We need a hot-plug power supply module for our rack servers. Two sit in each server and share the load. A technician in the hot aisle has to swap one with one hand and no tools while the other keeps running. It must not come out with its mains cord still plugged in, and must not go in upside down. We'll make about 300,000 a year as a mid-priced product, so cost counts, but not ahead of reliability.

It takes 100 to 240 V through a standard 10 A C14 inlet and gives 12 V at 38.3 A, plus 12 V standby at 2.5 A. It should ride through a 10 ms mains gap at full load. Server air arrives at 5 to 50 °C and must leave at the front no more than 10 K warmer. Safety is to IEC 62368-1. Keep it under 1 kg. Releasing it should take no more than 25 N, and it must survive a 150 N yank.

The bay is fixed. The case is 86.4 mm wide and 38.5 high, ±0.4, and runs 190.5 back from the inlet's panel. From 30 mm behind the panel forwards you may go 3 mm higher, and nothing may reach more than 45 mm ahead of the panel. At the back, the circuit board itself plugs into our socket: a centred edge 83.5 wide and 1.6 thick, 11 out, its underside 8.3 above the case's underside, with 64 contacts, 32 a side at 2.54 pitch. Seen from the front, the bay's right wall catches two teeth 14.4 apart, centred 19 above the underside, 2 to 3 proud, with their front faces 7 behind the panel. A stud in the roof needs a slot in the top's rear edge, 4.4 wide, 10 deep and 15 from the left side. The roof lies up to 1.5 above the case, and the two must stay electrically bonded there.

The designer's answer:

## What the bay leaves us

The card edge is 83.5 wide in an 86.4 case, so a wall can be at most 1.45 thick. With 0.8 sheet, 0.65 stays free on each side.

The board's top lies at 9.9. Under a 0.8 cover and a 0.4 insulating film, parts may rise to 37.3, so they have 27.4 of height. That decides most of the layout.

The load cases are:
- a 150 N pull on the handle, with the latch open or still caught
- a thumb on the release, sometimes shoving hard against its stop
- full output at 100 V and 50 °C, with about 63 W of loss

Carrying 63 W away at a 10 K rise takes 63 / (1.1 × 1005 × 10) = 5.7 l/s.

## Fitting tall things into a low case

| Choice | Taken | Alternative, and why it loses |
|---|---|---|
| Fan | 40 x 28, top at 41.2 | One under the cover has 36.9 of height at most; a 36 mm fan has 19% less frontal area |
| Inlet | On its side, flange 24 wide | Lying flat, its 31.5 flange leaves 1.4 of the 32.9 beside the fan face, with no room for a release |
| Bulk capacitor | Lying, 25 high | Standing, it is 40 high |
| Boost choke | Upright, sunk through a slot in the board | Standing on the board, its 31 mm ring passes 40.9 |
| Case | Two folded sheets | An extrusion with 1.5 walls fouls the card edge |
| Latch | One spring strip | A pivoted lever also needs a pin and a spring |

The sunk choke tops out at 36.5, which is 0.8 below the film.

## Air from the server to the aisle

Air enters through ten rear openings of 13.8 x 10, about 13.7 cm² together. The two transformers leave a lane 14.5 wide between them, and the heat sinks' main fins lie in line with it. A rubber dam closes most of the way under the board and props it below the transformers. Its notch passes the optocouplers.

Sponge behind the inlet and beside the fan limits air coming back from the outlet. The fan gives 22 CFM (10.4 l/s) in free air; about 8.6 l/s through the parts is an estimate.

The switch sink carries 5 + 5 + 5 + 2 = 17 W. At an estimated 3 K/W it runs about 50 K above its air.

## Holding, releasing and pulling

The latch is a strip 17 x 0.8, lying inside the right wall on two eyelets drawn from that wall. Two teeth stand 2.2 out through slots. Their rear edges slope, so the bay wall pushes them in; their front faces are square.

The thumb presses 69 mm from the root, and the teeth lie 37 mm from it. Bringing them flush takes 6EIδ / (s²(3a − s)) = about 9 N. Overbend, which preloads the strip against the wall, and the sponge add to that. The strip stops against the panel beside the inlet after 5.2 mm, when the teeth have drawn in about 3.6. The stress across the front eyelet hole is then 14 N × 71 mm / 1.36 mm³ = 730 MPa, before overbend. That calls for hardened steel. A 60 N shove against the stop is worse: the 9.6 wide neck beside the teeth sees up to 60 × 23 / 1.02 = 1,350 MPa, close to yield.

The paddle stands 9.1 from the inlet's axis and needs about 6 mm of travel to free the teeth. A fitted plug blocks it.

The handle is a U ahead of the fan, 5 thick, so it shades little of the outlet. With 150 N at mid-grip, the bending stress is 150 × 44 / 4 / 46 = 36 MPa. One screw holds it to a lug of the left wall and another to the fan face.

## Keeping mains away from the case

The board stands on four posts lanced from the floor. They save four inserts but leave openings. The floor film drops over the front pair and slides 12 forward, which shuts their openings apart from a slit at each leg. The film also lines the left wall, where the control card's live tails come within 2.6.

The mains and output pins of the transformers are at least 14.2 apart. The tracks must keep 8 across the barrier, for reinforced insulation.

The bulk capacitor's can counts as live, and the washer of an earthed board screw ahead of it reaches 69.5 behind the panel. At 390 V, IEC 62368-1 asks 4.0 between them along the board, for basic insulation on material of group III in pollution degree 2. The can may be up to 42 long. With the leads 116 behind the panel, such a can would leave only 2.0. They stand at 119, which leaves 119 − 2.5 − 42 − 69.5 = 5.0, and 4 between the leads and the main transformer's mains side. The right wall is 3.6 from the can through air alone, where 1.5 is enough up to 2,000 m.

Earth has its own M4 stud in a floor boss. The boss hides the screw head 0.6 inside the sliding face. Two phosphor bronze springs on the cover rise 1.8 to reach the bay's roof.

## Pieces at 300,000 a year

| Piece | Material | Process and what it asks |
|---|---|---|
| Base, cover | Galvanised steel DX51D, 0.8 | Progressive die; one thickness, bend reliefs, drawn collars for threads |
| Latch | Steel C45, 0.8 | Stamped soft, hardened to 45 HRC, nickel plated; generous radii |
| Paddle | PC-ABS V0 | Moulded over the latch, which it grips through two holes |
| Handle | PA6-GF30 V0 | Moulded, parted at mid-thickness; pockets and ribs, a slide for each screw seat |
| Earthing clips | Phosphor bronze, 0.05 | Progressive die; feet free to slide |
| Main board, control card | FR4, 1.6 | Etched and routed; four layers of heavy copper in the main board |
| Heat sinks | Aluminium 6063-T6 | Extruded, sawn, drilled, tapped; one section for both |
| Floor and lid films | PC V0, 0.4 | Steel-rule die; floor flaps folded hot |
| Air dam | Chloroprene rubber, 4 | Steel-rule die |
| Baffle, pads | V0 neoprene sponge, 5 and 4 | Steel-rule die, self-adhesive |
| Labels | PET, 0.1 | Steel-rule die |

The fan, inlet, lamp, magnetics, capacitors, semiconductors, headers, terminals and screws are bought.

## Order of assembly

1. Slide the floor film into the base and stick it down. Lay the latch on its eyelets and flare them.
2. Stick in the dam. Screw down the finished board.
3. Fit grommets and lamp. Put in the earth screw and tag, then the inlet with its baffle, and tighten the earth nut.
4. Fit pads, fan, the two front labels and the handle. Bed the lead sleeves in silicone.
5. Hook the clips into the cover and stick on its film. Close the cover; its front edge traps the inlet's groove. Drive the countersunk screws.
6. Apply the top and side labels.

## Check against the brief

| Target | Verdict |
|---|---|
| Case size, section ±0.4 | Met: 190.5 long, 86.5 x 38.6 over the labels, apart from teeth, clips and the allowed fan rise |
| 3 higher at the front | Met: 2.7 |
| 45 ahead of the panel | Met: 39.5 |
| Card edge | Met: 83.5 wide, 11 out, underside at 8.3; 32 contacts at 2.54 take 81.3 |
| Teeth, key slot | Met: 2.2 proud, 14.4 apart, centred at 19, fronts at 7; slot 4.4 wide, 10.5 deep; the floor has none, so the stud stops an upside-down module |
| Under 1 kg | Met: 820 g |
| One hand, no tools, 25 N | No tools: met. One-hand reach and force to be tested: 9 N before preload and sponge |
| Locked while corded | Met by layout: a plug 16 thick leaves the paddle 1.1 of the 6 it needs. One thicker than 18.2 rubs on it, so the cords in use must be measured |
| 150 N pull | To be tested: the grip has margin (36 MPa; moist PA6-GF30 bears about 100, less when hot), but the screws, sheet and latch need a pull test |
| 10 K rise | To be tested: about 7 K at the estimated flow |
| 100 to 240 V, 10 A inlet | Inlet met: (490 + 63) / 100 = 5.5 A; range to be tested |
| 12 V outputs, load sharing | To be tested, also during a swap under load |
| 10 ms gap | To be tested: at 520 W, 5.2 J takes 270 µF from 390 to 337 V, or 322 V if it is 20% low; the converter must hold 12 V there |
| Bond to the roof | Met in reach: 1.8 against 1.5; contact resistance and emissions to be tested |
| IEC 62368-1 | To be tested; the longest bulk capacitor keeps 5.0 from the earthed washer, against 4.0 asked |
| Mid-priced, reliable | Not costed: needs quotes for 300,000 a year. Fan and capacitor life at 50 °C to be worked out |

There are three weak spots. The latch's neck comes close to yield in a 60 N shove, and its corners are still square in the model. It needs radii there and a stop nearer the thumb, then a test. The fan cut-out and the post openings are large, so screening relies on the bay's walls; if emissions fail, the fan needs a metal guard. The boost choke's 0.8 of headroom depends on how well it is seated before soldering, so a jig must set its height.

design.py (build123d, millimetres) builds the pieces and their assembly, and ends with product, the parts list, where each made piece names the folder of its shop programs. Its other words: bodies: what moves as one, the first standing still; joins: how the copies of a body hold; joints: a tree, each at 0 in the pose drawn; stops: copies that meet at the end of a range; cables: drawn only; order: each copy with the way it comes from, and how far; show: about six seconds of the product at work; part_of: the larger machine; in_place: wound, tied or threaded where it sits; limbs: a latch, tab or flap that bends as part of its piece; yearly: how many are made in a year; spec: the ratings, loads, sizes and flows of such a product; tools: tool points with their payload. Part 1 of 2:

FILE: design.py
"""Hot-plug server power supply, 460 W, 12 V, for a common-slot bay."""
from itertools import cycle
from math import cos, radians, sin, tan

from build123d import *


# Case: x across from the left wall, y back from the inlet face, z up from the floor
W, H, L = 86.4, 38.5, 190.5
T, R = 0.8, 0.7  # sheet, inside bend radius
MID, BEND, RELIEF = T / 2, R + T, R + 2 * T  # corners are relieved past the bends
WALL_H, INSET = H - 0.6, T + 0.05  # tabs and flanges lie inside the walls
NOSE, NOSE_W = -7.5, 53.5  # the fan face stands ahead of the inlet face
EDGE_W, BAY_END, BAY_R = 2.7, 27.9, 45.2  # fan bay: turned edge of the left wall, rear end, right side
RAMP_X, RAMP_Y, RAMP_ANGLE = (3.7, 44), (22.8, 27.3), 25  # a lip that rises to the fan's rear edge
BAY_NICK = (BAY_R, 46.4), (21.8, 22.8)
FLANGE_Z, FLANGE_Y = (29.5, 28), (10.5, L - 3)  # flanges of the cover; the right one shuts the window above the latch
TAB_L, SEAM_Z = 8.5, 21.7
LOW_TAB, HIGH_TAB, REAR_TAB = (2.5, 9.6), (29, H - RELIEF), (19.6, 27.6)  # tabs behind the screws
TONGUE_X, TONGUE_Y = (45.5, 51.7), 2  # under the top screw
NOTCH_X, NOTCH_W, NOTCH_HEAD, NOTCH_Y = 15, 4.4, 7, (180, 183.5)  # common-slot key notch
GRILLE_FOOT, GRILLE_Z, GRILLE_CELL, GRILLE_PITCH = 11.5, 24, (13.8, 10), (16, 11.8)  # the common-slot rear grille, five by two
WINDOW_Y, WINDOW_Z, WINDOW_R = (16.8, 26.8), (18.6, 30.3), 3

# Board posts, lanced from the floor; their openings show in the wall's foot
POST_Y, POST_X, POST_W, POST_GAP = (66, 177), 10.8, 9, 2
POST_TOP, POST_BACK, POST_AHEAD, POST_ROOM = 8.3, 4.2, 2.9, 11
POSTS = [Location((x, y), turn) for y in POST_Y for x, turn in ((POST_X, 180), (W - POST_X, 0))]
BOARD_HOLES = [(p.position.X, p.position.Y) for p in POSTS]
EARTH_AT, EARTH_D, EARTH_H, EARTH_HOLE = (50, 11), 9, 2.8, 4.5  # a boss in the floor, whose hollow takes the head of the earth stud
M4, EARTH_TAG_L, WASHER_T = 4, 13, 0.5

# M3 screws: each seat lies on the outer face, with its z pointing out
M3, CLOSE_HOLE, SCREW_HOLE, PILOT_D, COLLAR_H, CSK_D, CSK_HOLE = 3, 3.2, 3.4, 2.5, 1, 5.4, 4.3
CSK_H = (CSK_D - CSK_HOLE) / 2
LOW_SCREW, HIGH_SCREW, MID_SCREW, REAR_SCREW = (4.5, 5.6), (4.5, H - 5.6), (67.2, H - 5.6), (186, 23.6)
TOP_SCREW = (48.6, -1.9)


def right(y, z): return Plane((W, y, z), z_dir=(1, 0, 0)).location
def left(y, z): return Plane((0, y, z), z_dir=(-1, 0, 0)).location
def front(x, z, y=NOSE): return Plane((x, y, z), x_dir=(1, 0, 0), z_dir=(0, -1, 0)).location


TOP_SEAT, LOW_SEAT = Pos(*TOP_SCREW, H), right(*LOW_SCREW)
WALL_SEATS = [right(*HIGH_SCREW), right(*MID_SCREW), right(*REAR_SCREW), left(*MID_SCREW), left(*REAR_SCREW)]

# Fan 40 x 28, holes 32 apart; its screws are driven to a depth that squeezes the grommets by 15%
FAN_X, FAN_Z, FAN, FAN_L, FAN_PITCH, FAN_HOLE, FAN_SCREW_D = 24.3, 21.2, 40, 28, 32, 3.5, 4
FAN_BORE, FAN_BARREL, FAN_HUB, FAN_FLANGE, VANE_L = 38, 43, 23.4, 2, 7
FAN_SLOT = (-FAN / 2, -14), (-11.8, -7.5), (-3.5, 0)  # lets the leads out of the frame
OPENING_D, OPENING_W, EAR_GAP, EAR_R = 38, 37.4, 23.6, 1.6
GROMMET_D, GROMMET_NECK, GROMMET_OUT, GROMMET_IN = 8, 5.2, 1.8, 1
FAN_Y = NOSE + T + GROMMET_IN
FAN_HOLES = [(FAN_X + i * FAN_PITCH / 2, FAN_Z + j * FAN_PITCH / 2) for j in (1, -1) for i in (-1, 1)]
LAMP, LAMP_D = (47.9, 31), 5

# IEC 60320 C14 inlet, on its side
INLET_X, INLET_Z, INLET_FLANGE, INLET_BODY, INLET_PROUD, INLET_DEEP = 66.4, 19, (24, 31.5), (19.8, 27.3), 4, 15.5
RECESS, RECESS_DEEP, RECESS_CORNER = (16.3, 24.25), 17, 4.6
INLET_NICK, INLET_STEP = (6, 0.8), (7, 1.5, 0.3)  # in the ends of the recess and of the flange
PIN, PIN_L, PIN_PITCH, EARTH_OFF, EARTH_LEAD, TAG_L = (4, 2), 12, 14, 4, 3, 6
INLET_PINS = [(EARTH_OFF / 2, -PIN_PITCH / 2), (EARTH_OFF / 2, PIN_PITCH / 2), (-EARTH_OFF / 2, 0)]  # line, neutral, earth
INLET_CUT = [(c - s / 2 - 0.2, c + s / 2 + 0.2) for c, s in zip((INLET_X, INLET_Z), INLET_BODY)]

# Handle
HANDLE_Z, HANDLE_T, HANDLE_X, HANDLE_Y, HANDLE_R, HANDLE_W = H / 2, 5, (1.2, NOSE_W), -39.5, 16, 8.2
RIM, RIB, POCKET, POCKET_R, RIB_PITCH, LEG_RIB_Y = 1.4, 1.2, 1.5, 0.4, 9.1, -21.5
LUG_Y, LUG_H, SHOE_Y, SHOE_H, SHOE_T, BOSS_D, BOSS_L = -16.5, 8.4, -17.4, 11.6, 3, 6, 7.5
FOOT_Z, FOOT_W, FOOT_T, GUSSET_T, GUSSET_Y = 9.8, 8.8, 2.5, 1.2, (-11, -15)
LUG_SEAT = left(-12.2, HANDLE_Z)
FOOT_SCREW = (NOSE_W - FOOT_W / 2, 13.2)
SPLIT_Z = (HANDLE_Z - SHOE_H / 2 - 0.3, HANDLE_Z + SHOE_H / 2 + 0.3)

# Latch
LATCH_Z, LATCH_W, LATCH_R, LATCH_END, LATCH_KNEE, LATCH_STOP = 19, 17, 1.2, 68, -12.8, 79.6
LATCH_X, LATCH_ROOT, LATCH_TURN, LATCH_PRELOAD = W - T - MID, 43, 6.9, 1.5  # the leaf inside the wall
TOOTH_Y, TOOTH_PITCH, TOOTH_OUT, TOOTH_LAND = (7, 14.5), 14.4, 2.2, 1.5
SLOT_Y, SLOT_W = ((3.5, 17), (3.5, 15.4)), 2.6
EYELETS, EYELET_D, EYELET_H, EYELET_FLARE, EYELET_HOLE = [(47.9, 21.7), (63.2, 18.5)], 2.7, 0.9, 0.4, 3.7
BLADE_W, BLADE_END, KEY_Y, KEY_D = 15, -30.5, (-19, -26), 2.5  # inside the paddle
PADDLE_X, PADDLE_T, PADDLE_Y, PADDLE_W, PADDLE_R = 77.4, 3.8, (-32, LATCH_KNEE), 18.4, 1.2  # hard by the cord's plug, which blocks it
THUMB_H, THUMB_L, DIMPLE_D, DIMPLE_H, DIMPLE_PITCH, DIMPLE_COUNT = 2.8, 6, 0.8, 0.3, (2, 1.8), (8, 8)
LATCH_GAP = (LATCH_Z - LATCH_W / 2 - 0.5, LATCH_Z + LATCH_W / 2 + 0.5)

# Earthing clips
CLIP_X, CLIP_Y, CLIP_W, CLIP_T, CLIP_R, CLIP_RISE = (14.4, 32.4), 35.4, 4, 0.05, 0.6, 1.8
CLIP_SLOT, CLIP_PITCH, CLIP_ANGLE, CLIP_END, CLIP_PRELOAD = (4.8, 1.4), 9.5, 45, 7.6, 4

# Main board with the common-slot card edge: 2 x 32 fingers at 2.54
BOARD_T, BOARD_X, BOARD_Y, CARD_W, CARD_OUT, CARD_ROOT, FINGER_PITCH = 1.6, (2.4, W - 2.4), 28, 83.5, 11, 186, 2.54
DECK, LEAD_L, LEAD_PLAY, MOUNT_HOLE = POST_TOP + BOARD_T, BOARD_T + 1.4, 0.25, 3.5
BARRIER_Y = 138  # mains side ahead of it, 12 V side behind
LINE_Y, NEUTRAL_Y, MAINS_X, MAINS_PITCH, FAN_PLUG, LAMP_PLUG, PLUG_PITCH = 34, 49, 77.5, 7.92, (6, 156), (30, 152), 2

# The chokes stand in one row; the boost choke hangs through a slot in the board
ROW_X, CHOKE_Y, CHOKE_D, CHOKE_W, CHOKE_SUNK = 47.3, 69.5, 31, 16, 5.4
CHOKE_SLOT = (CHOKE_W + 1, 23)
BULK_X, BULK_Y, BULK_D, BULK_L, BULK_NECK = 69.5, 119, 25, 40, 2.5  # the live can stands back from the earthed board screw

# A dam of insulating rubber props the board and turns the air over it; its notch passes the optocouplers
DAM_T, DAM_NOTCH, DAM_WEB, OPTO_X, OPTO_PITCH = 4, (31, 63), 3, 35, 6

# Heat sinks and the devices that are screwed to them on thermal paste; their fins lie in the open lane from grille to fan
SINK_X, SINK_T, FIN_L, FIN_T, FIN_PITCH, FIN_FIRST, FINS = 24, 5, 9, 1, 3.6, 4.4, 7
SINK_PIN, SINK_KNURL, SINK_PIN_DEEP, SINK_STEP = 1.5, 1.58, 6, (1.2, 2)  # the foot steps back from the pads of the leads
BRIDGE_Y, BRIDGE_SINK_L, SWITCH_Y, SWITCH_SINK_L, DEVICE_PITCH = 66, 23, 100, 44, 11
DEVICE_Z, DEVICE_T, DEVICE_TAB, BRIDGE_T, LEAD_X = FIN_FIRST + 3.5 * FIN_PITCH, 4.7, 2.7, 3.5, -2.7
SWITCH_SCREWS = [(k - 1.5) * DEVICE_PITCH for k in range(4)]
DEVICE_Y = [SWITCH_Y + y for y in SWITCH_SCREWS]

# Control card, upright along the left wall
CONTROL_X, CONTROL_Y, CONTROL_SIZE, HEADER_OUT, HEADER_UP, HEADER_PITCH = 4.6, 75, (48, 24), 3.8, 3, 2.54
HEADER_X, SIGNAL_Y, GATE_Y = CONTROL_X + BOARD_T + HEADER_OUT, 81, 116.5

# Leads (x, y, diameter; flat ones across their corners) of the large parts, in pin order
FILTER_LEADS = [(x, y * (NEUTRAL_Y - LINE_Y) / 2, 1) for y in (-1, 1) for x in (4, -4)]
CHOKE_LEADS, RESONANT_LEADS = [(0, -14.5, 1), (0, 14.5, 1)], [(4, 8, 1), (4, -8, 1)]
BULK_LEADS = [(-6.25, 0, 1), (6.25, 0, 1)]
MAIN_LEADS = [(-13, -12.5, 1), (-5, -12.5, 1), *[(x + dx, 12.5, 2) for x in (-12, 0, 12) for dx in (-1.8, 1.8)]]
STANDBY_LEADS = [(x, y, 0.8) for x, y in ((7.5, -7.5), (2.5, -7.5), (-2.5, -7.5), (-7.5, -7.5), (5, 7.5), (-5, 7.5))]
BRIDGE_LEADS = [(LEAD_X, k * 5.08, 1.4) for k in (1.5, 0.5, -0.5, -1.5)]
MOSFET_LEADS = [(LEAD_X, 2.54, 1.05), (LEAD_X - 4, 0, 1.05), (LEAD_X, -2.54, 1.05)]
DIODE_LEADS = MOSFET_LEADS[::2]
SIGNAL_LEADS, GATE_LEADS = ([(0, k * HEADER_PITCH, 0.9) for k in range(n)] for n in (10, 2))
BRIDGE_PINS, SWITCH_PINS = ([((SINK_T + SINK_STEP[0]) / 2, k * n / 4, SINK_PIN) for k in (-1, 1)] for n in (BRIDGE_SINK_L, SWITCH_SINK_L))
PARTS = {  # reference: piece, place on the main board, leads
    "L1": ("Filter choke", (41.5, (LINE_Y + NEUTRAL_Y) / 2), FILTER_LEADS),
    "L2": ("Filter choke", (18.5, (LINE_Y + NEUTRAL_Y) / 2), FILTER_LEADS),
    "L3": ("Boost choke", (ROW_X, CHOKE_Y), CHOKE_LEADS),
    "L4": ("Resonant choke", (ROW_X, 112), RESONANT_LEADS),
    "C7": ("Bulk capacitor", (BULK_X, BULK_Y), BULK_LEADS),
    "T1": ("Main transformer", (57, BARRIER_Y), MAIN_LEADS),
    "T2": ("Standby transformer", (15.5, BARRIER_Y), STANDBY_LEADS),
    "BR1": ("Bridge rectifier", (SINK_X, BRIDGE_Y), BRIDGE_LEADS),
    "Q1": ("Boost MOSFET", (SINK_X, DEVICE_Y[0]), MOSFET_LEADS),
    "D1": ("Boost diode", (SINK_X, DEVICE_Y[1]), DIODE_LEADS),
    "Q2": ("Power MOSFET", (SINK_X, DEVICE_Y[2]), MOSFET_LEADS),
    "Q3": ("Power MOSFET", (SINK_X, DEVICE_Y[3]), MOSFET_LEADS),
    "HS1": ("Bridge heat sink", (SINK_X, BRIDGE_Y), BRIDGE_PINS),
    "HS2": ("Switch heat sink", (SINK_X, SWITCH_Y), SWITCH_PINS),
    "J6": ("Signal header", (HEADER_X, SIGNAL_Y), SIGNAL_LEADS),
    "J7": ("Gate header", (HEADER_X, GATE_Y), GATE_LEADS),
}

# The fan's and the lamp's leads cross the mains side, each set in its own sleeve: (x, z, diameter)
FAN_LOOM, LAMP_LOOM, LOOM_Y, DAB_Y = (2.9, 19, 3.2), (59.8, 32.6, 2.8), ((10, 146), (6, 140)), (80, 107)
DAB_L, DAB_T, LOOM_DAB_Y = 6, 1.8, (50, 84, 101, 118)  # along the fan's sleeve; the last three lie over the tails of the card's headers

BAFFLE_T, BAFFLE_WINDOW, BAFFLE_EARTH = 5, (13, 20), (53, 4.5)  # clear of the inlet's tags and the earth tag
BAFFLE_LATCH_X = 83
PAD_L, PAD_H, PAD_T, PAD_GAP = 6, 17, 4, 2.4
FAN_LEFT, FAN_RIGHT = FAN_X - FAN / 2, FAN_X + FAN / 2

# Insulating film, and the unprinted labels
FILM_T, FILM_R, LID_FILM = 0.4, 0.6, ((4, W - 4), (BAY_END + 0.6, 150))
FLOOR_FILM_Y, FLAP_Z, RIGHT_FLAP_Y = (BAY_END, 158), (29, 10), 54
FILM_SLIDE, FILM_NECK, FILM_PLAY = 12, 3, 0.4
LABEL_T, RATING_LABEL, SIDE_LABEL, HUB_LABEL_D = 0.1, ((5, 38), (42.5, 151)), ((124, 155.5), (13, 26.5)), 22.6
WARNING_AT, WARNING_R = (48.2, 4), 5

FRONT, SIDE, PLAN = Plane.XZ, Plane.YZ, Plane.XY
CUT, UP = Mode.SUBTRACT, (Align.CENTER, Align.CENTER, Align.MIN)


def around(centre, size):
    return centre - size / 2, centre + size / 2


def patch(u, v, r=0, mode=Mode.ADD):
    """A rectangle between two ranges, in the open sketch."""
    with Locations((sum(u) / 2, sum(v) / 2)):
        size = abs(u[1] - u[0]), abs(v[1] - v[0])
        RectangleRounded(*size, r, mode=mode) if r else Rectangle(*size, mode=mode)


def block(x, y, z, mode=Mode.ADD):
    """A box between three ranges, in the open part."""
    with Locations((sum(x) / 2, sum(y) / 2, sum(z) / 2)):
        Box(*(abs(b - a) for a, b in (x, y, z)), mode=mode)


def fold(plane, corners, span, radii=(R,), t=T):
    """Sheet bent along a middle line in the plane, as wide as the span on the third axis."""
    way, points = sum(plane.z_dir), [Vector(corner) for corner in corners]
    with BuildPart() as sheet:
        with BuildSketch(plane.offset(way * span[0])):
            with BuildLine():
                start = points[0]
                for before, corner, after, r in zip(points, points[1:], points[2:], cycle(radii)):
                    into, out = (corner - before).normalized(), (after - corner).normalized()
                    setback = (r + t / 2) * tan(radians(into.get_angle(out) / 2))
                    Line(start, corner - into * setback)
                    start = TangentArc(corner - into * setback, corner + out * setback, tangent=into) @ 1
                Line(start, points[-1])
            trace(line_width=t)
        extrude(amount=span[1] - span[0], dir=plane.z_dir * way)
    return sheet.part


def post():
    """A tab of the floor, bent up twice."""
    top = POST_TOP - MID
    return fold(FRONT, [(-POST_BACK - 3, MID), (-POST_BACK, MID), (-POST_BACK, top), (POST_AHEAD, top)], around(0, POST_W))


def collars(seats, bore=M3, h=COLLAR_H):
    """Collars drawn inward from the sheet whose outer face is the seat."""
    with Locations(*seats), Locations((0, 0, -T - h)):
        Cylinder((bore + T) / 2, h, align=UP)
        Cylinder(bore / 2, h + T, align=UP, mode=CUT)


def countersinks(seats):
    with Locations(*seats):
        with Locations((0, 0, -T)):
            Cylinder(CSK_HOLE / 2, T, align=UP, mode=CUT)
        with Locations((0, 0, -CSK_H)):
            Cone(CSK_HOLE / 2, CSK_D / 2, CSK_H, align=UP, mode=CUT)


def under(seat, depth=INSET):
    return seat * Pos(0, 0, -depth)


def leads(pins, top=0):
    for x, y, d in pins:
        with Locations((x, y, -LEAD_L)):
            Cylinder(d / 2, LEAD_L + top, align=UP)


BASE_COLLARS = [under(LOW_SEAT), under(TOP_SEAT, T), front(*FOOT_SCREW), *[p * Pos(0, 0, POST_TOP) for p in POSTS]]
BASE_COUNTERSINKS = [LOW_SEAT, LUG_SEAT, *WALL_SEATS]
COVER_COLLARS = [under(seat) for seat in WALL_SEATS]
EARTH_SEAT = Location((*EARTH_AT, T + EARTH_H), 90)
EYELET_SEATS = [right(*at) for at in EYELETS]

def make_base(flared=True):
    nose_edge, inner = NOSE + RELIEF, W - INSET - MID
    with BuildPart() as base:
        # channel, and its longer left side along the fan
        add(fold(FRONT, [(MID, WALL_H), (MID, MID), (W - MID, MID), (W - MID, WALL_H)], (RELIEF, L)))
        block((W - T, W), (0, RELIEF), (RELIEF, WALL_H))
        block((0, T), (0, BAY_END + MID), (H - RELIEF, H), CUT)
        add(fold(FRONT, [(EDGE_W, H - MID), (MID, H - MID), (MID, MID), (NOSE_W, MID)], (nose_edge, BAY_END - MID)))
        block((0, T), (LUG_Y, nose_edge), around(HANDLE_Z, LUG_H))
        block((0, T), (NOSE, nose_edge), (RELIEF, HANDLE_Z))
        # fan face: folded up from the floor, but its upper left ear from the wall
        add(fold(SIDE, [(0, MID), (NOSE + MID, MID), (NOSE + MID, 5)], (RELIEF, NOSE_W - RELIEF)))
        add(fold(PLAN, [(MID, 0), (MID, NOSE + MID), (5, NOSE + MID)], (SPLIT_Z[1], H - RELIEF)))
        add(fold(PLAN, [(NOSE_W - 5, NOSE + MID), (NOSE_W - MID, NOSE + MID), (NOSE_W - MID, MID), (INLET_CUT[0][0], MID)], (RELIEF, H - T - 0.1)))
        block((TONGUE_X[0], NOSE_W), (NOSE, NOSE + BEND), (H - T - BEND - MID, H), CUT)
        add(fold(SIDE, [(NOSE + MID, H - 5), (NOSE + MID, H - T - MID), (TONGUE_Y, H - T - MID)], TONGUE_X))
        block((NOSE_W + R, INLET_CUT[0][0]), (0, T), (RELIEF, INLET_CUT[1][0] + 0.2), CUT)
        with BuildSketch(FRONT.offset(-NOSE)):
            patch((BEND, NOSE_W - BEND), (RELIEF, H - RELIEF - MID))
            patch(around(FAN_X, FAN + 0.4), (FAN_Z, FAN_Z + FAN / 2))
            patch((0, FAN_X), SPLIT_Z, mode=CUT)
        extrude(amount=-T)
        with BuildSketch(FRONT.offset(-NOSE)) as opening:
            with Locations((FAN_X, FAN_Z)):
                Circle(OPENING_D / 2)
                Rectangle(OPENING_W, OPENING_D, mode=Mode.INTERSECT)
                Rectangle(EAR_GAP, 2 * FAN_Z + 2)
            with Locations(FAN_HOLES):
                Circle(GROMMET_NECK / 2)
            with Locations(LAMP):
                Circle(LAMP_D / 2)
        extrude(amount=-RELIEF, mode=CUT)
        fillet(base.edges().filter_by(Axis.Y).group_by(Axis.Z)[-1], EAR_R)
        # lower half of the inlet face, with its tab inside the right wall
        add(fold(SIDE, [(5, MID), (MID, MID), (MID, INLET_CUT[1][0])], (NOSE_W + 1, W - INSET - RELIEF)))
        add(fold(PLAN, [(INLET_CUT[0][1], MID), (inner, MID), (inner, TAB_L)], LOW_TAB))
        block((INLET_CUT[0][1], LATCH_STOP), (0, T), (LOW_TAB[0], SEAM_Z - 0.1))
        # right wall: slots for the latch's teeth, and a window
        with BuildSketch(SIDE.offset(W)) as wall:
            for k, slot in zip((-1, 1), SLOT_Y):
                patch(slot, around(LATCH_Z + k * (TOOTH_PITCH - 1) / 2, SLOT_W))
            patch(WINDOW_Y, WINDOW_Z, WINDOW_R)
            patch(WINDOW_Y, (sum(WINDOW_Z) / 2, WINDOW_Z[1]))
        extrude(amount=-T, mode=CUT)
        # floor: the board's posts, and the earth boss with its wall at 45 degrees all round
        tab = post()
        with Locations(*POSTS):
            block((-POST_BACK - BEND - MID, POST_ROOM), around(0, POST_W + 2 * POST_GAP), (0, RELIEF), CUT)
            add(tab)
        for z, mode in ((T, Mode.ADD), (0, CUT)):
            with Locations((*EARTH_AT, z)):
                Cone(EARTH_D / 2 + EARTH_H, EARTH_D / 2, EARTH_H, align=UP, mode=mode)
        with Locations(EARTH_SEAT):
            Hole(EARTH_HOLE / 2, T)
        collars(BASE_COLLARS)
        countersinks(BASE_COUNTERSINKS)
        # two eyelets, drawn from the wall and flared over the latch
        collars(EYELET_SEATS, EYELET_D, T if flared else EYELET_H)
        if flared:
            with Locations(*EYELET_SEATS), Locations((0, 0, -2 * T)):
                Cone((EYELET_D + T) / 2 + EYELET_FLARE, (EYELET_D + T) / 2, EYELET_FLARE, align=UP)
                Cone(EYELET_D / 2 + EYELET_FLARE, EYELET_D / 2, EYELET_FLARE, align=UP, mode=CUT)
    return base.part

def make_cover():
    top, inner, edge = H - MID, INSET + MID, INSET + RELIEF
    rise = (RAMP_Y[1] - RAMP_Y[0]) * tan(radians(RAMP_ANGLE))
    with BuildPart() as cover:
        # top, with the upper half of the inlet face and the rear grille
        add(fold(SIDE, [(MID, INLET_CUT[1][1]), (MID, top), (10, top)], (INLET_CUT[0][0] + 0.2, W - edge)))
        add(fold(SIDE, [(L - 10, top), (L - MID, top), (L - MID, GRILLE_FOOT)], (edge, W - edge)))
        add(fold(FRONT, [(inner, FLANGE_Z[0]), (inner, top), (W - inner, top), (W - inner, FLANGE_Z[1])], FLANGE_Y))
        block((0, BAY_R), (0, BAY_END), (0, H), CUT)
        block((0, edge), (0, BAY_END + 1), (0, H), CUT)
        with BuildSketch(PLAN.offset(H)):
            patch((BAY_R, W - T - 0.2), (RELIEF, FLANGE_Y[0] - 1))
            patch((BAY_R, W - edge), (RELIEF, FLANGE_Y[0]))
            patch((BAY_R, NOSE_W - T), (NOSE + MID, RELIEF))
            patch((BAY_R, INLET_CUT[0][0] - T), (MID, RELIEF))
        extrude(amount=-T)
        add(fold(SIDE, [(RAMP_Y[0], top + rise), (RAMP_Y[1], top), (BAY_END + 1, top)], RAMP_X))
        # tabs that lie inside the walls
        add(fold(PLAN, [(INLET_CUT[0][1], MID), (W - inner, MID), (W - inner, TAB_L)], HIGH_TAB))
        block((INLET_CUT[0][1], LATCH_STOP), (0, T), (SEAM_Z + 0.1, HIGH_TAB[1]))
        block((INLET_CUT[0][1], W - INSET - BEND), (0, T), (LATCH_GAP[1], HIGH_TAB[1]))
        add(fold(PLAN, [(inner, L - TAB_L), (inner, L - MID), (W - inner, L - MID), (W - inner, L - TAB_L)], REAR_TAB))
        with BuildSketch(FRONT.offset(-L)):
            with Locations((W / 2, GRILLE_Z)), GridLocations(*GRILLE_PITCH, 5, 2):
                RectangleRounded(*GRILLE_CELL, 1)
        extrude(amount=T, mode=CUT)
        with BuildSketch(PLAN.offset(H)):
            patch(around(NOTCH_X, NOTCH_W), (NOTCH_Y[1] - 1, L))
            patch(around(NOTCH_X, NOTCH_HEAD), NOTCH_Y, 1)
            with Locations((NOTCH_X, L)):
                Ellipse(NOTCH_HEAD / 2, 3)
            patch(*BAY_NICK)
            with Locations([(x, CLIP_Y) for x in CLIP_X]), GridLocations(0, CLIP_PITCH, 1, 2):
                Rectangle(*CLIP_SLOT)
        extrude(amount=-6, mode=CUT)
        collars(COVER_COLLARS)
        countersinks([TOP_SEAT])
    return cover.part


def make_latch():
    half, neck = TOOTH_PITCH / 2, TOOTH_PITCH / 2 - MID - LATCH_R - T
    with BuildPart() as teeth:
        add(fold(FRONT, [(W + TOOTH_OUT, -half), (LATCH_X, -half), (LATCH_X, half), (W + TOOTH_OUT, half)], TOOTH_Y, [LATCH_R]))
        with BuildSketch():  # the lead-in starts inside the wall; the front face is square
            Polygon((W + TOOTH_OUT, TOOTH_Y[0] + TOOTH_LAND), (W + TOOTH_OUT, TOOTH_Y[1]), (W - 0.2, TOOTH_Y[1]), align=None)
        extrude(amount=LATCH_W, both=True, mode=CUT)
    with BuildPart() as latch:
        add(fold(PLAN, [(LATCH_X, LATCH_END), (LATCH_X, LATCH_KNEE + MID), (PADDLE_X, LATCH_KNEE + MID), (PADDLE_X, BLADE_END)], around(0, LATCH_W), [LATCH_R]))
        for k in (-1, 1):
            block((0, W), (TOOTH_Y[0] - 1.5, TOOTH_Y[1] + 1.5), (k * neck, k * LATCH_W), CUT)
            block((0, PADDLE_X + MID + LATCH_R), (BLADE_END, 0), (k * BLADE_W / 2, k * LATCH_W), CUT)
        add(teeth.part)
        with BuildSketch(SIDE.offset(PADDLE_X)):
            with Locations([(y, 0) for y in KEY_Y]):
                Circle(KEY_D / 2)
        extrude(amount=T, both=True, mode=CUT)
        with Locations([Plane((W - 2 * T, y, z - LATCH_Z), z_dir=(-1, 0, 0)) for y, z in EYELETS]):
            CounterSinkHole(EYELET_HOLE / 2, (EYELET_D + T) / 2 + EYELET_FLARE, depth=T, counter_sink_angle=90)
    return latch.part


def make_paddle(cored=True):
    face = PADDLE_X + PADDLE_T / 2
    with BuildPart() as paddle:
        with BuildSketch(SIDE.offset(PADDLE_X)):
            patch(PADDLE_Y, around(0, PADDLE_W), 2)
        extrude(amount=PADDLE_T / 2, both=True)
        fillet(paddle.edges().filter_by(Plane.YZ), PADDLE_R)
        with BuildSketch(FRONT.offset(-PADDLE_Y[1])):  # thumb rest, arched across the paddle
            with BuildLine():
                ThreePointArc((face - 1, 1 - PADDLE_W / 2), (face + THUMB_H, 0), (face - 1, PADDLE_W / 2 - 1))
                Line((face - 1, 1 - PADDLE_W / 2), (face - 1, PADDLE_W / 2 - 1))
            make_face()
        extrude(amount=THUMB_L)
        with BuildSketch():
            with BuildLine():
                sweep_up = TangentArc((face, PADDLE_Y[1] - THUMB_L), (face + THUMB_H, PADDLE_Y[1] - 1), tangent=(0, 1))
                Polyline(sweep_up @ 1, (face + THUMB_H, PADDLE_Y[1] - THUMB_L), sweep_up @ 0)
            make_face()
        extrude(amount=PADDLE_W, both=True, mode=CUT)
        with BuildSketch(SIDE.offset(face - DIMPLE_H)):
            with Locations((sum(PADDLE_Y) / 2 - 0.5, 0)), GridLocations(*DIMPLE_PITCH, *DIMPLE_COUNT):
                Circle(DIMPLE_D / 2)
        add(extrude(amount=THUMB_H + 1, mode=Mode.PRIVATE) - Pos(-DIMPLE_H, 0, 0) * paddle.part, mode=CUT)
        if cored:
            add(make_latch(), mode=CUT)
    return paddle.part


def make_handle():
    (x0, x1), middle, half = HANDLE_X, sum(HANDLE_X) / 2, HANDLE_T / 2
    corner_y, foot_x = HANDLE_Y + HANDLE_R, (x1 - FOOT_W, x1)

    def bow(inset):
        with BuildSketch() as u:
            for w, mode in ((inset, Mode.ADD), (HANDLE_W - inset, CUT)):
                patch((x0 + w, x1 - w), (HANDLE_Y + w, -HANDLE_Y), HANDLE_R - w, mode)
            patch((0, W), (NOSE - inset, 1 - HANDLE_Y), mode=CUT)
            patch((0, middle), (SHOE_Y - inset, 0), mode=CUT)
        return u.sketch

    with BuildSketch() as pockets:
        add(bow(RIM))
        with Locations((middle, HANDLE_Y)), GridLocations(RIB_PITCH, 0, 3, 1):
            Rectangle(RIB, 2 * HANDLE_W, mode=CUT)
        for x, angle in ((x0 + HANDLE_R, -135), (x1 - HANDLE_R, -45)):
            with Locations((x, corner_y)):
                Rectangle(HANDLE_R, RIB, angle, (Align.MIN, Align.CENTER), mode=CUT)
        patch(foot_x, around(LEG_RIB_Y, RIB), mode=CUT)
        fillet([v for v in pockets.vertices() if min(abs(v.Y - corner_y), abs(abs(v.X - middle) - (x1 - HANDLE_R - middle))) > 0.01], POCKET_R)
    with BuildPart() as handle:
        extrude(bow(0), half, both=True)
        fillet([e for e in handle.edges().filter_by(Plane.XY) if e.center().Y < SHOE_Y - 1 or e.center().X > middle and e.center().Y < NOSE - 1], 0.6)
        for k in (-1, 1):
            extrude(Pos(0, 0, k * half) * pockets.sketch, POCKET, dir=(0, 0, -k), mode=CUT)
        # left shoe: fits over the wall's lug, with a boss for the screw
        with BuildSketch():
            patch((0, SHOE_T), (SHOE_Y, NOSE - 0.2))
        extrude(amount=SHOE_H / 2, both=True, taper=0.5)
        block((x0, x0 + HANDLE_W - 2), (SHOE_Y, LUG_SEAT.position.Y), (-1, 1))
        with BuildSketch(SIDE.offset(T)):
            with Locations((LUG_SEAT.position.Y, 0)):
                Circle(BOSS_D / 2)
        extrude(amount=BOSS_L)
        with Locations(Pos(0, 0, -HANDLE_Z) * LUG_SEAT):
            Hole(PILOT_D / 2, T + BOSS_L)
        block((0, T), (LUG_Y - 0.1, NOSE), around(0, LUG_H + 0.2), CUT)
        # right foot: a pad between two gussets
        low = FOOT_Z - HANDLE_Z
        with BuildSketch():
            patch(foot_x, (GUSSET_Y[1], NOSE + 1))
        extrude(amount=low, taper=0.6)
        with BuildSketch(PLAN.offset(low)):
            patch((foot_x[0] + GUSSET_T, x1 - GUSSET_T), (GUSSET_Y[1] - 1, NOSE - FOOT_T))
        extrude(amount=POCKET - half - low, taper=0.6, mode=CUT)
        with BuildSketch(SIDE.offset(foot_x[0])):
            Polygon((GUSSET_Y[1], -half), (GUSSET_Y[1], low), (GUSSET_Y[0], low), align=None)
            patch((NOSE, 0), (low, half))
        extrude(amount=FOOT_W, mode=CUT)
        with Locations(front(FOOT_SCREW[0], FOOT_SCREW[1] - HANDLE_Z)):
            Cylinder(SCREW_HOLE / 2, FOOT_T + 1, align=UP, mode=CUT)
    return handle.part


def make_clip():
    """An arch that rises through two slots; its feet slide under the cover as it is pressed flat."""
    foot, slope = -T - CLIP_T / 2, radians(CLIP_ANGLE)
    knee = (CLIP_PITCH - CLIP_SLOT[1] + CLIP_T / sin(slope)) / 2 - foot / tan(slope)  # the legs bear on the slots' inner edges
    apex = foot + knee * tan(slope)
    crown = (apex - CLIP_RISE + CLIP_T / 2) / (1 / cos(slope) - 1)
    middle = [(-CLIP_END, foot), (-knee, foot), (0, apex), (knee, foot), (CLIP_END, foot)]
    return fold(SIDE, middle, around(0, CLIP_W), (CLIP_R, crown - CLIP_T / 2), CLIP_T)


def make_main_board():
    end = L + CARD_OUT
    with BuildPart() as board:
        with BuildSketch() as outline:
            patch(BOARD_X, (BOARD_Y, end))
            patch(around(W / 2, CARD_W), (CARD_ROOT, end))
            chamfer(outline.vertices().group_by(Axis.Y)[-1], 0.8)
            with Locations(BOARD_HOLES):
                Circle(MOUNT_HOLE / 2, mode=CUT)
            with Locations((ROW_X, CHOKE_Y)):
                RectangleRounded(*CHOKE_SLOT, 1, mode=CUT)
            for _, (x, y), pins in PARTS.values():
                for dx, dy, d in pins:
                    with Locations((x + dx, y + dy)):
                        Circle((d + LEAD_PLAY) / 2, mode=CUT)
        extrude(amount=BOARD_T)
    return board.part


def make_control_card():
    with BuildPart() as card:
        with BuildSketch():
            Rectangle(*CONTROL_SIZE, align=Align.MIN)
            for _, (_, y), pins in (PARTS["J6"], PARTS["J7"]):
                with Locations([(y + dy - CONTROL_Y, HEADER_UP) for _, dy, _ in pins]):
                    Circle((pins[0][2] + LEAD_PLAY) / 2, mode=CUT)
        extrude(amount=BOARD_T)
    return card.part


def heat_sink(length, screws, pins):
    top = FIN_FIRST + (FINS - 1) * FIN_PITCH + FIN_T / 2
    with BuildPart() as sink:
        with BuildSketch(FRONT) as section:
            patch((0, SINK_T), (0, top))
            patch((0, SINK_STEP[0]), (0, SINK_STEP[1]), mode=CUT)
            for z in (FIN_FIRST + k * FIN_PITCH for k in range(FINS)):  # the top fins also reach over the devices
                patch((-FIN_L if z > DEVICE_Z + FIN_PITCH else 0, SINK_T + FIN_L), around(z, FIN_T))
            fillet(section.vertices(), 0.4)
        extrude(amount=length / 2, both=True)
        with Locations([Plane((0, y, DEVICE_Z), z_dir=(-1, 0, 0)) for y in screws]):
            Hole(M3 / 2, SINK_T + 1)
        with Locations([(x, y) for x, y, _ in pins]):
            Cylinder(SINK_PIN / 2, SINK_PIN_DEEP, align=UP, mode=CUT)
    return sink.part


def make_bridge_heat_sink():
    return heat_sink(BRIDGE_SINK_L, [0], BRIDGE_PINS)


def make_switch_heat_sink():
    return heat_sink(SWITCH_SINK_L, SWITCH_SCREWS, SWITCH_PINS)


def film(x, y, t, r=2):
    with BuildPart() as sheet:
        with BuildSketch():
            patch(x, y, r)
        extrude(amount=t)
    return sheet.part


def make_floor_insulator():
    """Lines the floor and the foot of both walls. Its windows drop over the front posts; slid forward, it shuts their openings."""
    skin, half = T + FILM_T / 2, POST_W / 2 + FILM_PLAY
    leg = -POST_BACK - MID - R - FILM_PLAY
    with BuildPart() as liner:
        add(fold(FRONT, [(skin, FLAP_Z[0]), (skin, skin), (W - skin, skin), (W - skin, FLAP_Z[1])], FLOOR_FILM_Y, [FILM_R], FILM_T))
        block((BOARD_X[1], W), (0, RIGHT_FLAP_Y), (0, H), CUT)
        with BuildSketch(PLAN.offset(T)):
            with Locations(*POSTS[:2]):
                patch((leg, leg + FILM_NECK), around(0, 2 * half))
            with Locations(*[Pos(0, -FILM_SLIDE / 2) * place for place in POSTS[:2]]):
                patch((leg, leg + FILM_NECK), around(0, FILM_SLIDE))
            with Locations(*[Pos(0, -FILM_SLIDE) * place for place in POSTS[:2]]):
                patch((leg, POST_AHEAD + FILM_PLAY), around(0, 2 * half))
        extrude(amount=FILM_T, mode=CUT)
    return liner.part


def make_air_dam():
    """Cut from sheet; it stands on the edge that lies along x."""
    with BuildPart() as dam:
        with BuildSketch():
            patch(around(W / 2, W - 2 * (T + FILM_T + FILM_R)), (0, POST_TOP - T - FILM_T))
            patch(DAM_NOTCH, (DAM_WEB, POST_TOP), 1, CUT)
        extrude(amount=DAM_T)
    return dam.part


def make_fan_baffle():
    """From the fan's side to the right wall; the inlet's back shuts the window round its tags."""
    with BuildPart() as baffle:
        with BuildSketch() as outline:
            patch((FAN_RIGHT, W - T), (T, H - T))
            patch((BAFFLE_LATCH_X, W), LATCH_GAP, mode=CUT)
            patch((W - INSET - T, W), (LATCH_Z, H), mode=CUT)
            patch((0, BAFFLE_EARTH[0]), (0, BAFFLE_EARTH[1]), mode=CUT)
            patch((0, FAN_RIGHT + LAMP_LOOM[2]), around(LAMP[1], LAMP_LOOM[2]), mode=CUT)  # holds the lamp's sleeve to the fan
            with Locations((INLET_X, INLET_Z)):
                Rectangle(*BAFFLE_WINDOW, mode=CUT)
            fillet(outline.vertices(), 0.8)
        extrude(amount=BAFFLE_T)
    return baffle.part

def make_fan_pad(): return film((-PAD_L, 0), around(0, PAD_H), PAD_T, 0.5)
def make_lid_insulator(): return film(*LID_FILM, FILM_T)
def make_rating_label(): return film(*RATING_LABEL, LABEL_T, 1.5)
def make_side_label(): return film(*SIDE_LABEL, LABEL_T, 2.5)


def make_hub_label():
    with BuildPart() as label:
        Cylinder(HUB_LABEL_D / 2, LABEL_T, align=UP)
    return label.part


def make_warning_label():
    with BuildPart() as label:
        with BuildSketch() as triangle:
            RegularPolygon(WARNING_R, 3, rotation=90)
            fillet(triangle.vertices(), 0.5)
        extrude(amount=LABEL_T)
    return label.part


# Bought parts

def blades(count, z, inner, outer, lean, height, t):
    """A ring of curved, leaning blades."""
    with BuildPart() as ring:
        with BuildSketch(PLAN.offset(z), mode=Mode.PRIVATE) as blade:
            with BuildLine():
                RadiusArc((inner, 0), (outer * cos(radians(18)), outer * sin(radians(18))), -12)
            trace(line_width=t)
        one = Solid.extrude_linear_with_rotation(blade.sketch.face(), (0, 0, 0), (0, 0, height), lean)
        with PolarLocations(0, count):
            add(one)
    return ring.part


def make_fan_frame():
    """The outlet face lies on z = 0 and the frame below it."""
    with BuildPart() as frame:
        with BuildSketch():
            Circle(FAN_BARREL / 2)
            Rectangle(FAN, FAN, mode=Mode.INTERSECT)
            with GridLocations(FAN_PITCH, FAN_PITCH, 2, 2):
                Circle((FAN - FAN_PITCH) / 2 - 0.3)
        extrude(amount=-FAN_L)
        with BuildSketch(PLAN, PLAN.offset(FAN_FLANGE - FAN_L)):
            RectangleRounded(FAN, FAN, (FAN - FAN_PITCH) / 2)
        extrude(amount=-FAN_FLANGE)
        Hole(FAN_BORE / 2, FAN_L)
        with GridLocations(FAN_PITCH, FAN_PITCH, 2, 2):
            Hole(FAN_HOLE / 2, FAN_L)
        with Locations((0, 0, -VANE_L)):
            Cylinder(FAN_HUB / 2, VANE_L, align=UP)
        add(blades(7, -VANE_L, FAN_HUB / 2 - 0.5, FAN_BORE / 2 + 0.4, -14, VANE_L - 0.3, 0.8))
        block(*FAN_SLOT, CUT)
        with Locations((0, 0, -VANE_L - 12)):  # bearing tube
            Cylinder(4, 12, align=UP)
    return frame.part


def make_fan_rotor():
    length = FAN_L - VANE_L - 2
    with BuildPart() as rotor:
        with Locations((0, 0, 1 - FAN_L)):
            Cylinder(FAN_HUB / 2, length, align=UP)
        add(blades(5, 3 - FAN_L, FAN_HUB / 2 - 0.5, FAN_BORE / 2 - 0.9, 55, length - 3, 1.2))
        with Locations((0, 0, -VANE_L - 12.1)):
            Cylinder(4.05, 12, align=UP, mode=CUT)
    return rotor.part


def make_grommet():
    with BuildPart() as grommet:
        with BuildSketch(FRONT) as section:
            patch((FAN_SCREW_D / 2, GROMMET_D / 2), (-T - GROMMET_IN, GROMMET_OUT), 0.4)
            patch((GROMMET_NECK / 2, GROMMET_D), (-T, 0), mode=CUT)
        revolve(axis=Axis.Z)
    return grommet.part


def make_inlet():
    """The panel's face lies on z = 0, between the flange and the rib behind it."""
    with BuildPart() as inlet:
        with BuildSketch():
            RectangleRounded(*INLET_FLANGE, 1.5)
        extrude(amount=INLET_PROUD)
        fillet(inlet.faces().sort_by(Axis.Z)[-1].edges(), 0.5)
        with BuildSketch():
            Rectangle(*INLET_BODY)
        extrude(amount=-INLET_DEEP)
        with BuildSketch(PLAN.offset(-T - 0.1)):
            Rectangle(INLET_BODY[0] + 2, INLET_BODY[1] + 2)
        extrude(amount=-1.2)
        with BuildSketch(PLAN.offset(INLET_PROUD)) as recess:
            Rectangle(*RECESS)
            fillet(recess.vertices().group_by(Axis.X)[-1], 2.5)
            chamfer(recess.vertices().group_by(Axis.X)[0], RECESS_CORNER)
        extrude(amount=-RECESS_DEEP, mode=CUT)
        block(around(0, INLET_NICK[0]), around(0, RECESS[1] + 2 * INLET_NICK[1]), (T, INLET_PROUD), CUT)
        with Locations((0, -INLET_FLANGE[1] / 2), (0, INLET_FLANGE[1] / 2)):
            Box(INLET_STEP[0], 2 * INLET_STEP[2], INLET_STEP[1], align=UP, mode=CUT)
        with BuildSketch():
            with Locations(INLET_PINS):
                Rectangle(*PIN)
        extrude(amount=-INLET_DEEP, mode=CUT)
    return inlet.part

def inlet_pin(length):
    with BuildPart() as pin:
        block(around(0, PIN[0]), around(0, PIN[1]), (-INLET_DEEP, INLET_PROUD - RECESS_DEEP + length))
        chamfer(pin.faces().sort_by(Axis.Z)[-1].edges(), 0.6)
        block(around(0, PIN[0]), around(0, T), (-INLET_DEEP - TAG_L, -INLET_DEEP))
    return pin.part


def make_lamp():
    with BuildPart() as lamp:
        with BuildSketch(FRONT):
            with BuildLine():
                rim = Polyline((0, -9), (LAMP_D / 2 + 0.5, -9), (LAMP_D / 2 + 0.5, -T), (LAMP_D / 2, -T), (LAMP_D / 2, 0), (LAMP_D / 2 + 0.3, 0))
                TangentArc((0, 2.4), rim @ 1, tangent=(1, 0))
                Line((0, 2.4), (0, -9))
            make_face()
        revolve(axis=Axis.Z)
    return lamp.part


def cross_recess(top, size, depth):
    with BuildSketch(PLAN.offset(top), mode=Mode.PRIVATE) as cross:
        Rectangle(size, 0.8)
        Rectangle(0.8, size)
    return extrude(cross.sketch, -depth, mode=Mode.PRIVATE) & (Pos(0, 0, top - depth) * Cone(0.5, size / 2 + 0.1, depth, align=UP, mode=Mode.PRIVATE))


def pan_screw(length, d=M3, head_d=5.6, head_h=2.4):
    recess = cross_recess(head_h, 3.2, 1.8)
    with BuildPart() as screw:
        Cylinder(head_d / 2, head_h, align=UP)
        fillet(screw.faces().sort_by(Axis.Z)[-1].edges(), 1.25)
        with Locations((0, 0, -length)):
            Cylinder(d / 2, length, align=UP)
        add(recess, mode=CUT)
    return screw.part


def flat_screw(length):
    """Thin countersunk head, no higher than its seat in the sheet."""
    recess = cross_recess(0, 2.8, 1.4)
    with BuildPart() as screw:
        with BuildSketch(FRONT):
            Polygon((0, 0), (0, -length), (M3 / 2, -length), (M3 / 2, -CSK_H), (CSK_HOLE / 2, -CSK_H), (CSK_D / 2, 0), align=None)
        revolve(axis=Axis.Z)
        add(recess, mode=CUT)
    return screw.part


def make_earth_screw(length=8, head_d=7.6, head_h=2.2, key=2.5):
    with BuildPart() as screw:
        with BuildSketch(FRONT):
            with BuildLine():
                side = Polyline((key * 0.6, head_h), (0, head_h), (0, -length), (M4 / 2, -length), (M4 / 2, 0), (head_d / 2, 0), (head_d / 2, 0.3))
                RadiusArc(side @ 0, side @ 1, M4)
            make_face()
        revolve(axis=Axis.Z)
        with BuildSketch(PLAN.offset(head_h)):
            RegularPolygon(key / 2, 6, major_radius=False)
        extrude(amount=-1.3, mode=CUT)
    return screw.part


def make_earth_nut(flats=7, height=3.2):
    with BuildPart() as nut:
        with BuildSketch():
            RegularPolygon(flats / 2, 6, major_radius=False)
            Circle(M4 / 2, mode=CUT)
        extrude(amount=height)
    return nut.part


def make_earth_tag():
    with BuildPart() as tag:
        with BuildSketch():
            Circle(4)
            patch((0, EARTH_TAG_L), around(0, 3))
            Circle(M4 / 2 + 0.15, mode=CUT)
        extrude(amount=T)
    return tag.part


def spring_washer(bore, d):
    with BuildPart() as washer:
        Cylinder(d / 2, WASHER_T, align=UP)
        Hole(bore / 2, WASHER_T)
    return washer.part


def make_dab():
    """Silicone round the lamp's sleeve, on the bulk capacitor's shoulder."""
    x, z, d = LAMP_LOOM
    with BuildPart() as dab:
        with BuildSketch(FRONT):
            with Locations((x, z)):
                Circle(d / 2 + DAB_T)
                Circle(d / 2, mode=CUT)
            with Locations((BULK_X, DECK + BULK_D / 2)):
                Circle(BULK_D / 2, mode=CUT)
        extrude(amount=DAB_L / 2, both=True)
    return dab.part


def make_loom_dab():
    """Silicone round the fan's sleeve, from the liner's flap to the control card's back."""
    x, z, d = FAN_LOOM
    with BuildPart() as dab:
        with BuildSketch(FRONT):
            with Locations((x, z)):
                Circle(d / 2 + DAB_T)
                Circle(d / 2, mode=CUT)
            patch((T + FILM_T, CONTROL_X), (0, H), mode=Mode.INTERSECT)
        extrude(amount=DAB_L / 2, both=True)
    return dab.part


def make_sink_pin():
    with BuildPart() as pin:
        leads([(0, 0, SINK_PIN)])
        Cylinder(SINK_KNURL / 2, SINK_PIN_DEEP - 1, align=UP)
    return pin.part


def ring_choke(d, width, pins, sunk=0):
    with BuildPart() as choke:
        with BuildSketch(SIDE):
            with Locations((0, d / 2 + 1 - sunk)):
                Circle(d / 2)
                Circle(d / 6, mode=CUT)
        extrude(amount=width / 2, both=True)
        fillet(choke.edges().filter_by(GeomType.CIRCLE), 3)
        Box(width, 2 * pins[-1][1] + 4, 2, align=UP)
        leads(pins)
    return choke.part


def transformer(width, length, height, pins):
    with BuildPart() as unit:
        Box(width - 2, length, 2, align=UP)
        block(around(0, width), around(0, length / 2), (2, height))
        with Locations((0, 0, 5)):
            Cylinder(min(width, length) / 2 - 2, height - 8, align=UP)
        leads(pins)
    return unit.part


def make_resonant_choke(width=14, length=20.5, height=18):
    with BuildPart() as choke:
        Box(width, length, 2, align=UP)
        with Locations((0, 0, 2)):
            Box(width, length, height - 2, align=UP)
        block(around(0, width), around(0, length - 4), (5, height - 3), CUT)
        Cylinder(width / 2 - 0.2, height, align=UP)
        leads(RESONANT_LEADS)
    return choke.part


def make_bulk_capacitor(d=BULK_D, length=BULK_L, neck=BULK_NECK):
    with BuildPart() as can:
        with BuildSketch(FRONT.offset(neck)):
            with Locations((0, d / 2)):
                Circle(d / 2)
        extrude(amount=length)
        fillet(can.edges().filter_by(GeomType.CIRCLE), 1)
        leads(BULK_LEADS, d / 2)
        for x, _, wire in BULK_LEADS:
            block(around(x, wire), (-neck, wire / 2), around(d / 2, wire))
    return can.part


def power_device(pins, width=10.2, foot=4.3, top=20.2, tab=DEVICE_TAB, body=DEVICE_T, shoulder=13.5):
    """An insulated package that lies against the heat sink's face, x = 0."""
    with BuildPart() as device:
        block((-tab, 0), around(0, width), (foot, top))
        block((-body, 0), around(0, width), (foot, shoulder))
        with Locations(Plane((0, 0, DEVICE_Z), z_dir=(1, 0, 0))):
            Hole(CLOSE_HOLE / 2, body)
        leads(pins, foot + 0.5)
        for x, y, d in pins:
            block((x - d / 2, LEAD_X), around(y, d), (foot, foot + d))
    return device.part


def header(pins):
    """Right-angle pin header between the main board and the control card."""
    with BuildPart() as strip:
        block((-HEADER_OUT, HEADER_PITCH - HEADER_OUT), (-HEADER_PITCH / 2, pins[-1][1] + HEADER_PITCH / 2), around(HEADER_UP, HEADER_PITCH))
        leads(pins, HEADER_UP + 0.2)
        with Locations([Plane((0.2, y, HEADER_UP), z_dir=(-1, 0, 0)) for _, y, _ in pins]):
            Cylinder(pins[0][2] / 2 - 0.02, HEADER_OUT + LEAD_L, align=UP)
    return strip.part


def seat(reference):
    return Pos(*PARTS[reference][1], DECK)


FAN_AT, INLET_AT = front(FAN_X, FAN_Z, FAN_Y), front(INLET_X, INLET_Z, 0)

if __name__ == "__main__":
    clip, grommet, case_screw, fan_screw = make_clip(), make_grommet(), flat_screw(4), pan_screw(12, FAN_SCREW_D, 6.2)
    filter_choke, mosfet = ring_choke(22, 12, FILTER_LEADS), power_device(MOSFET_LEADS)
    line_pin, sink_pin, board_screw, device_screw = inlet_pin(PIN_L), make_sink_pin(), pan_screw(6), pan_screw(8)
    board_washer, dab, loom_dab, pad = spring_washer(CLOSE_HOLE, 7), make_dab(), make_loom_dab(), make_fan_pad()
    assembly = Compound(children=[
        Location() * make_base(),  # Base-1
        Location() * make_cover(),  # Cover-1
        Pos(0, 0, LATCH_Z) * make_latch(),  # Latch-1
        Pos(0, 0, LATCH_Z) * make_paddle(),  # Paddle-1
        Pos(0, 0, HANDLE_Z) * make_handle(),  # Handle-1
        *[Pos(x, CLIP_Y, H) * clip for x in CLIP_X],  # Earthing clip
        FAN_AT * make_fan_frame(),  # Fan frame-1
        FAN_AT * make_fan_rotor(),  # Fan rotor-1
        *[front(*at) * grommet for at in FAN_HOLES],  # Fan grommet
        *[front(*at, NOSE - GROMMET_OUT) * fan_screw for at in FAN_HOLES],  # Fan screw
        INLET_AT * make_inlet(),  # Inlet-1
        *[INLET_AT * Pos(at) * line_pin for at in INLET_PINS[:2]],  # Inlet pin
        INLET_AT * Pos(INLET_PINS[2]) * inlet_pin(PIN_L + EARTH_LEAD),  # Inlet earth pin-1
        front(*LAMP) * make_lamp(),  # Status lamp-1
        *[at * case_screw for at in (LOW_SEAT, TOP_SEAT, *WALL_SEATS)],  # Case screw
        LUG_SEAT * flat_screw(8),  # Lug screw-1
        front(*FOOT_SCREW, NOSE - FOOT_T) * pan_screw(6),  # Handle screw-1
        EARTH_SEAT * make_earth_tag(),  # Earth tag-1
        EARTH_SEAT * Pos(0, 0, T) * spring_washer(4.3, 9),  # Earth washer-1
        EARTH_SEAT * Pos(0, 0, T + WASHER_T) * make_earth_nut(),  # Earth nut-1
        under(EARTH_SEAT, T) * Rot(X=180) * make_earth_screw(),  # Earth screw-1
        Pos(0, 0, POST_TOP) * make_main_board(),  # Main board-1
        *[Pos(*at, DECK) * board_washer for at in BOARD_HOLES],  # Board washer
        *[Pos(*at, DECK + WASHER_T) * board_screw for at in BOARD_HOLES],  # Board screw
        SIDE.location * Pos(CONTROL_Y, DECK, CONTROL_X) * make_control_card(),  # Control card-1
        seat("J6") * header(SIGNAL_LEADS),  # Signal header-1
        seat("J7") * header(GATE_LEADS),  # Gate header-1
        *[seat(ref) * filter_choke for ref in ("L1", "L2")],  # Filter choke
        seat("L3") * ring_choke(CHOKE_D, CHOKE_W, CHOKE_LEADS, CHOKE_SUNK),  # Boost choke-1
        seat("L4") * make_resonant_choke(),  # Resonant choke-1
        seat("C7") * make_bulk_capacitor(),  # Bulk capacitor-1
        *[Pos(0, y) * dab for y in DAB_Y],  # Silicone dab
        *[Pos(0, y) * loom_dab for y in LOOM_DAB_Y],  # Loom dab
        seat("T1") * transformer(33, 29, 24, MAIN_LEADS),  # Main transformer-1
        seat("T2") * transformer(21, 19, 18, STANDBY_LEADS),  # Standby transformer-1
        seat("HS1") * make_bridge_heat_sink(),  # Bridge heat sink-1
        seat("HS2") * make_switch_heat_sink(),  # Switch heat sink-1
        *[seat(ref) * Pos(x, y) * sink_pin for ref in ("HS1", "HS2") for x, y, _ in PARTS[ref][2]],  # Sink pin
        seat("BR1") * power_device(BRIDGE_LEADS, 22, 2, 20.6, BRIDGE_T, BRIDGE_T),  # Bridge rectifier-1
        seat("Q1") * mosfet,  # Boost MOSFET-1
        *[seat(ref) * mosfet for ref in ("Q2", "Q3")],  # Power MOSFET
        seat("D1") * power_device(DIODE_LEADS),  # Boost diode-1
        *[left(y, DECK + DEVICE_Z) * Pos(0, 0, tab - SINK_X) * device_screw for y, tab in zip((BRIDGE_Y, *DEVICE_Y), [BRIDGE_T] + [DEVICE_TAB] * 4)],  # Device screw
        Location() * make_floor_insulator(),  # Floor insulator-1
        front(0, T + FILM_T, BARRIER_Y + DAM_T / 2) * make_air_dam(),  # Air dam-1
        front(0, 0, INLET_DEEP + BAFFLE_T) * make_fan_baffle(),  # Fan baffle-1
        *[SIDE.location * Pos(FAN_Y + FAN_L, FAN_LOOM[1] + k * (PAD_GAP + PAD_H) / 2, T) * pad for k in (-1, 1)],  # Fan pad
        Pos(0, 0, H - T - FILM_T) * make_lid_insulator(),  # Lid insulator-1
        Pos(0, 0, H) * make_rating_label(),  # Rating label-1
        SIDE.offset(W).location * make_side_label(),  # Side label-1
        FAN_AT * make_hub_label(),  # Hub label-1
        front(*WARNING_AT) * make_warning_label(),  # Warning label-1
    ])


def made(name, material, finish, **more):
    return {name: {"folder": name.lower().replace(" ", "_"), "material": material, "finish": finish, **more}}


def bought(name, what, material, finish, grams=None, **more):
    return {name: {"bought": what, "material": material, "finish": finish, **({"grams": grams} if grams else {}), **more}}


def thread(length, pitch=0.5, start=0, d=M3):
    return [{"male": True, "d": d, "pitch": pitch, "from": [0, 0, -start], "to": [0, 0, -length]}]


def copies(name, count):
    return [f"{name}-{k + 1}" for k in range(count)]


def put(names, way=(0, 0, 1), travel=45):
    return {"put": names, "from": way, "travel": travel}


def beside(way, dx, dz):
    return [((x + dx, y, z + dz), heading) for (x, y, z), heading in way]
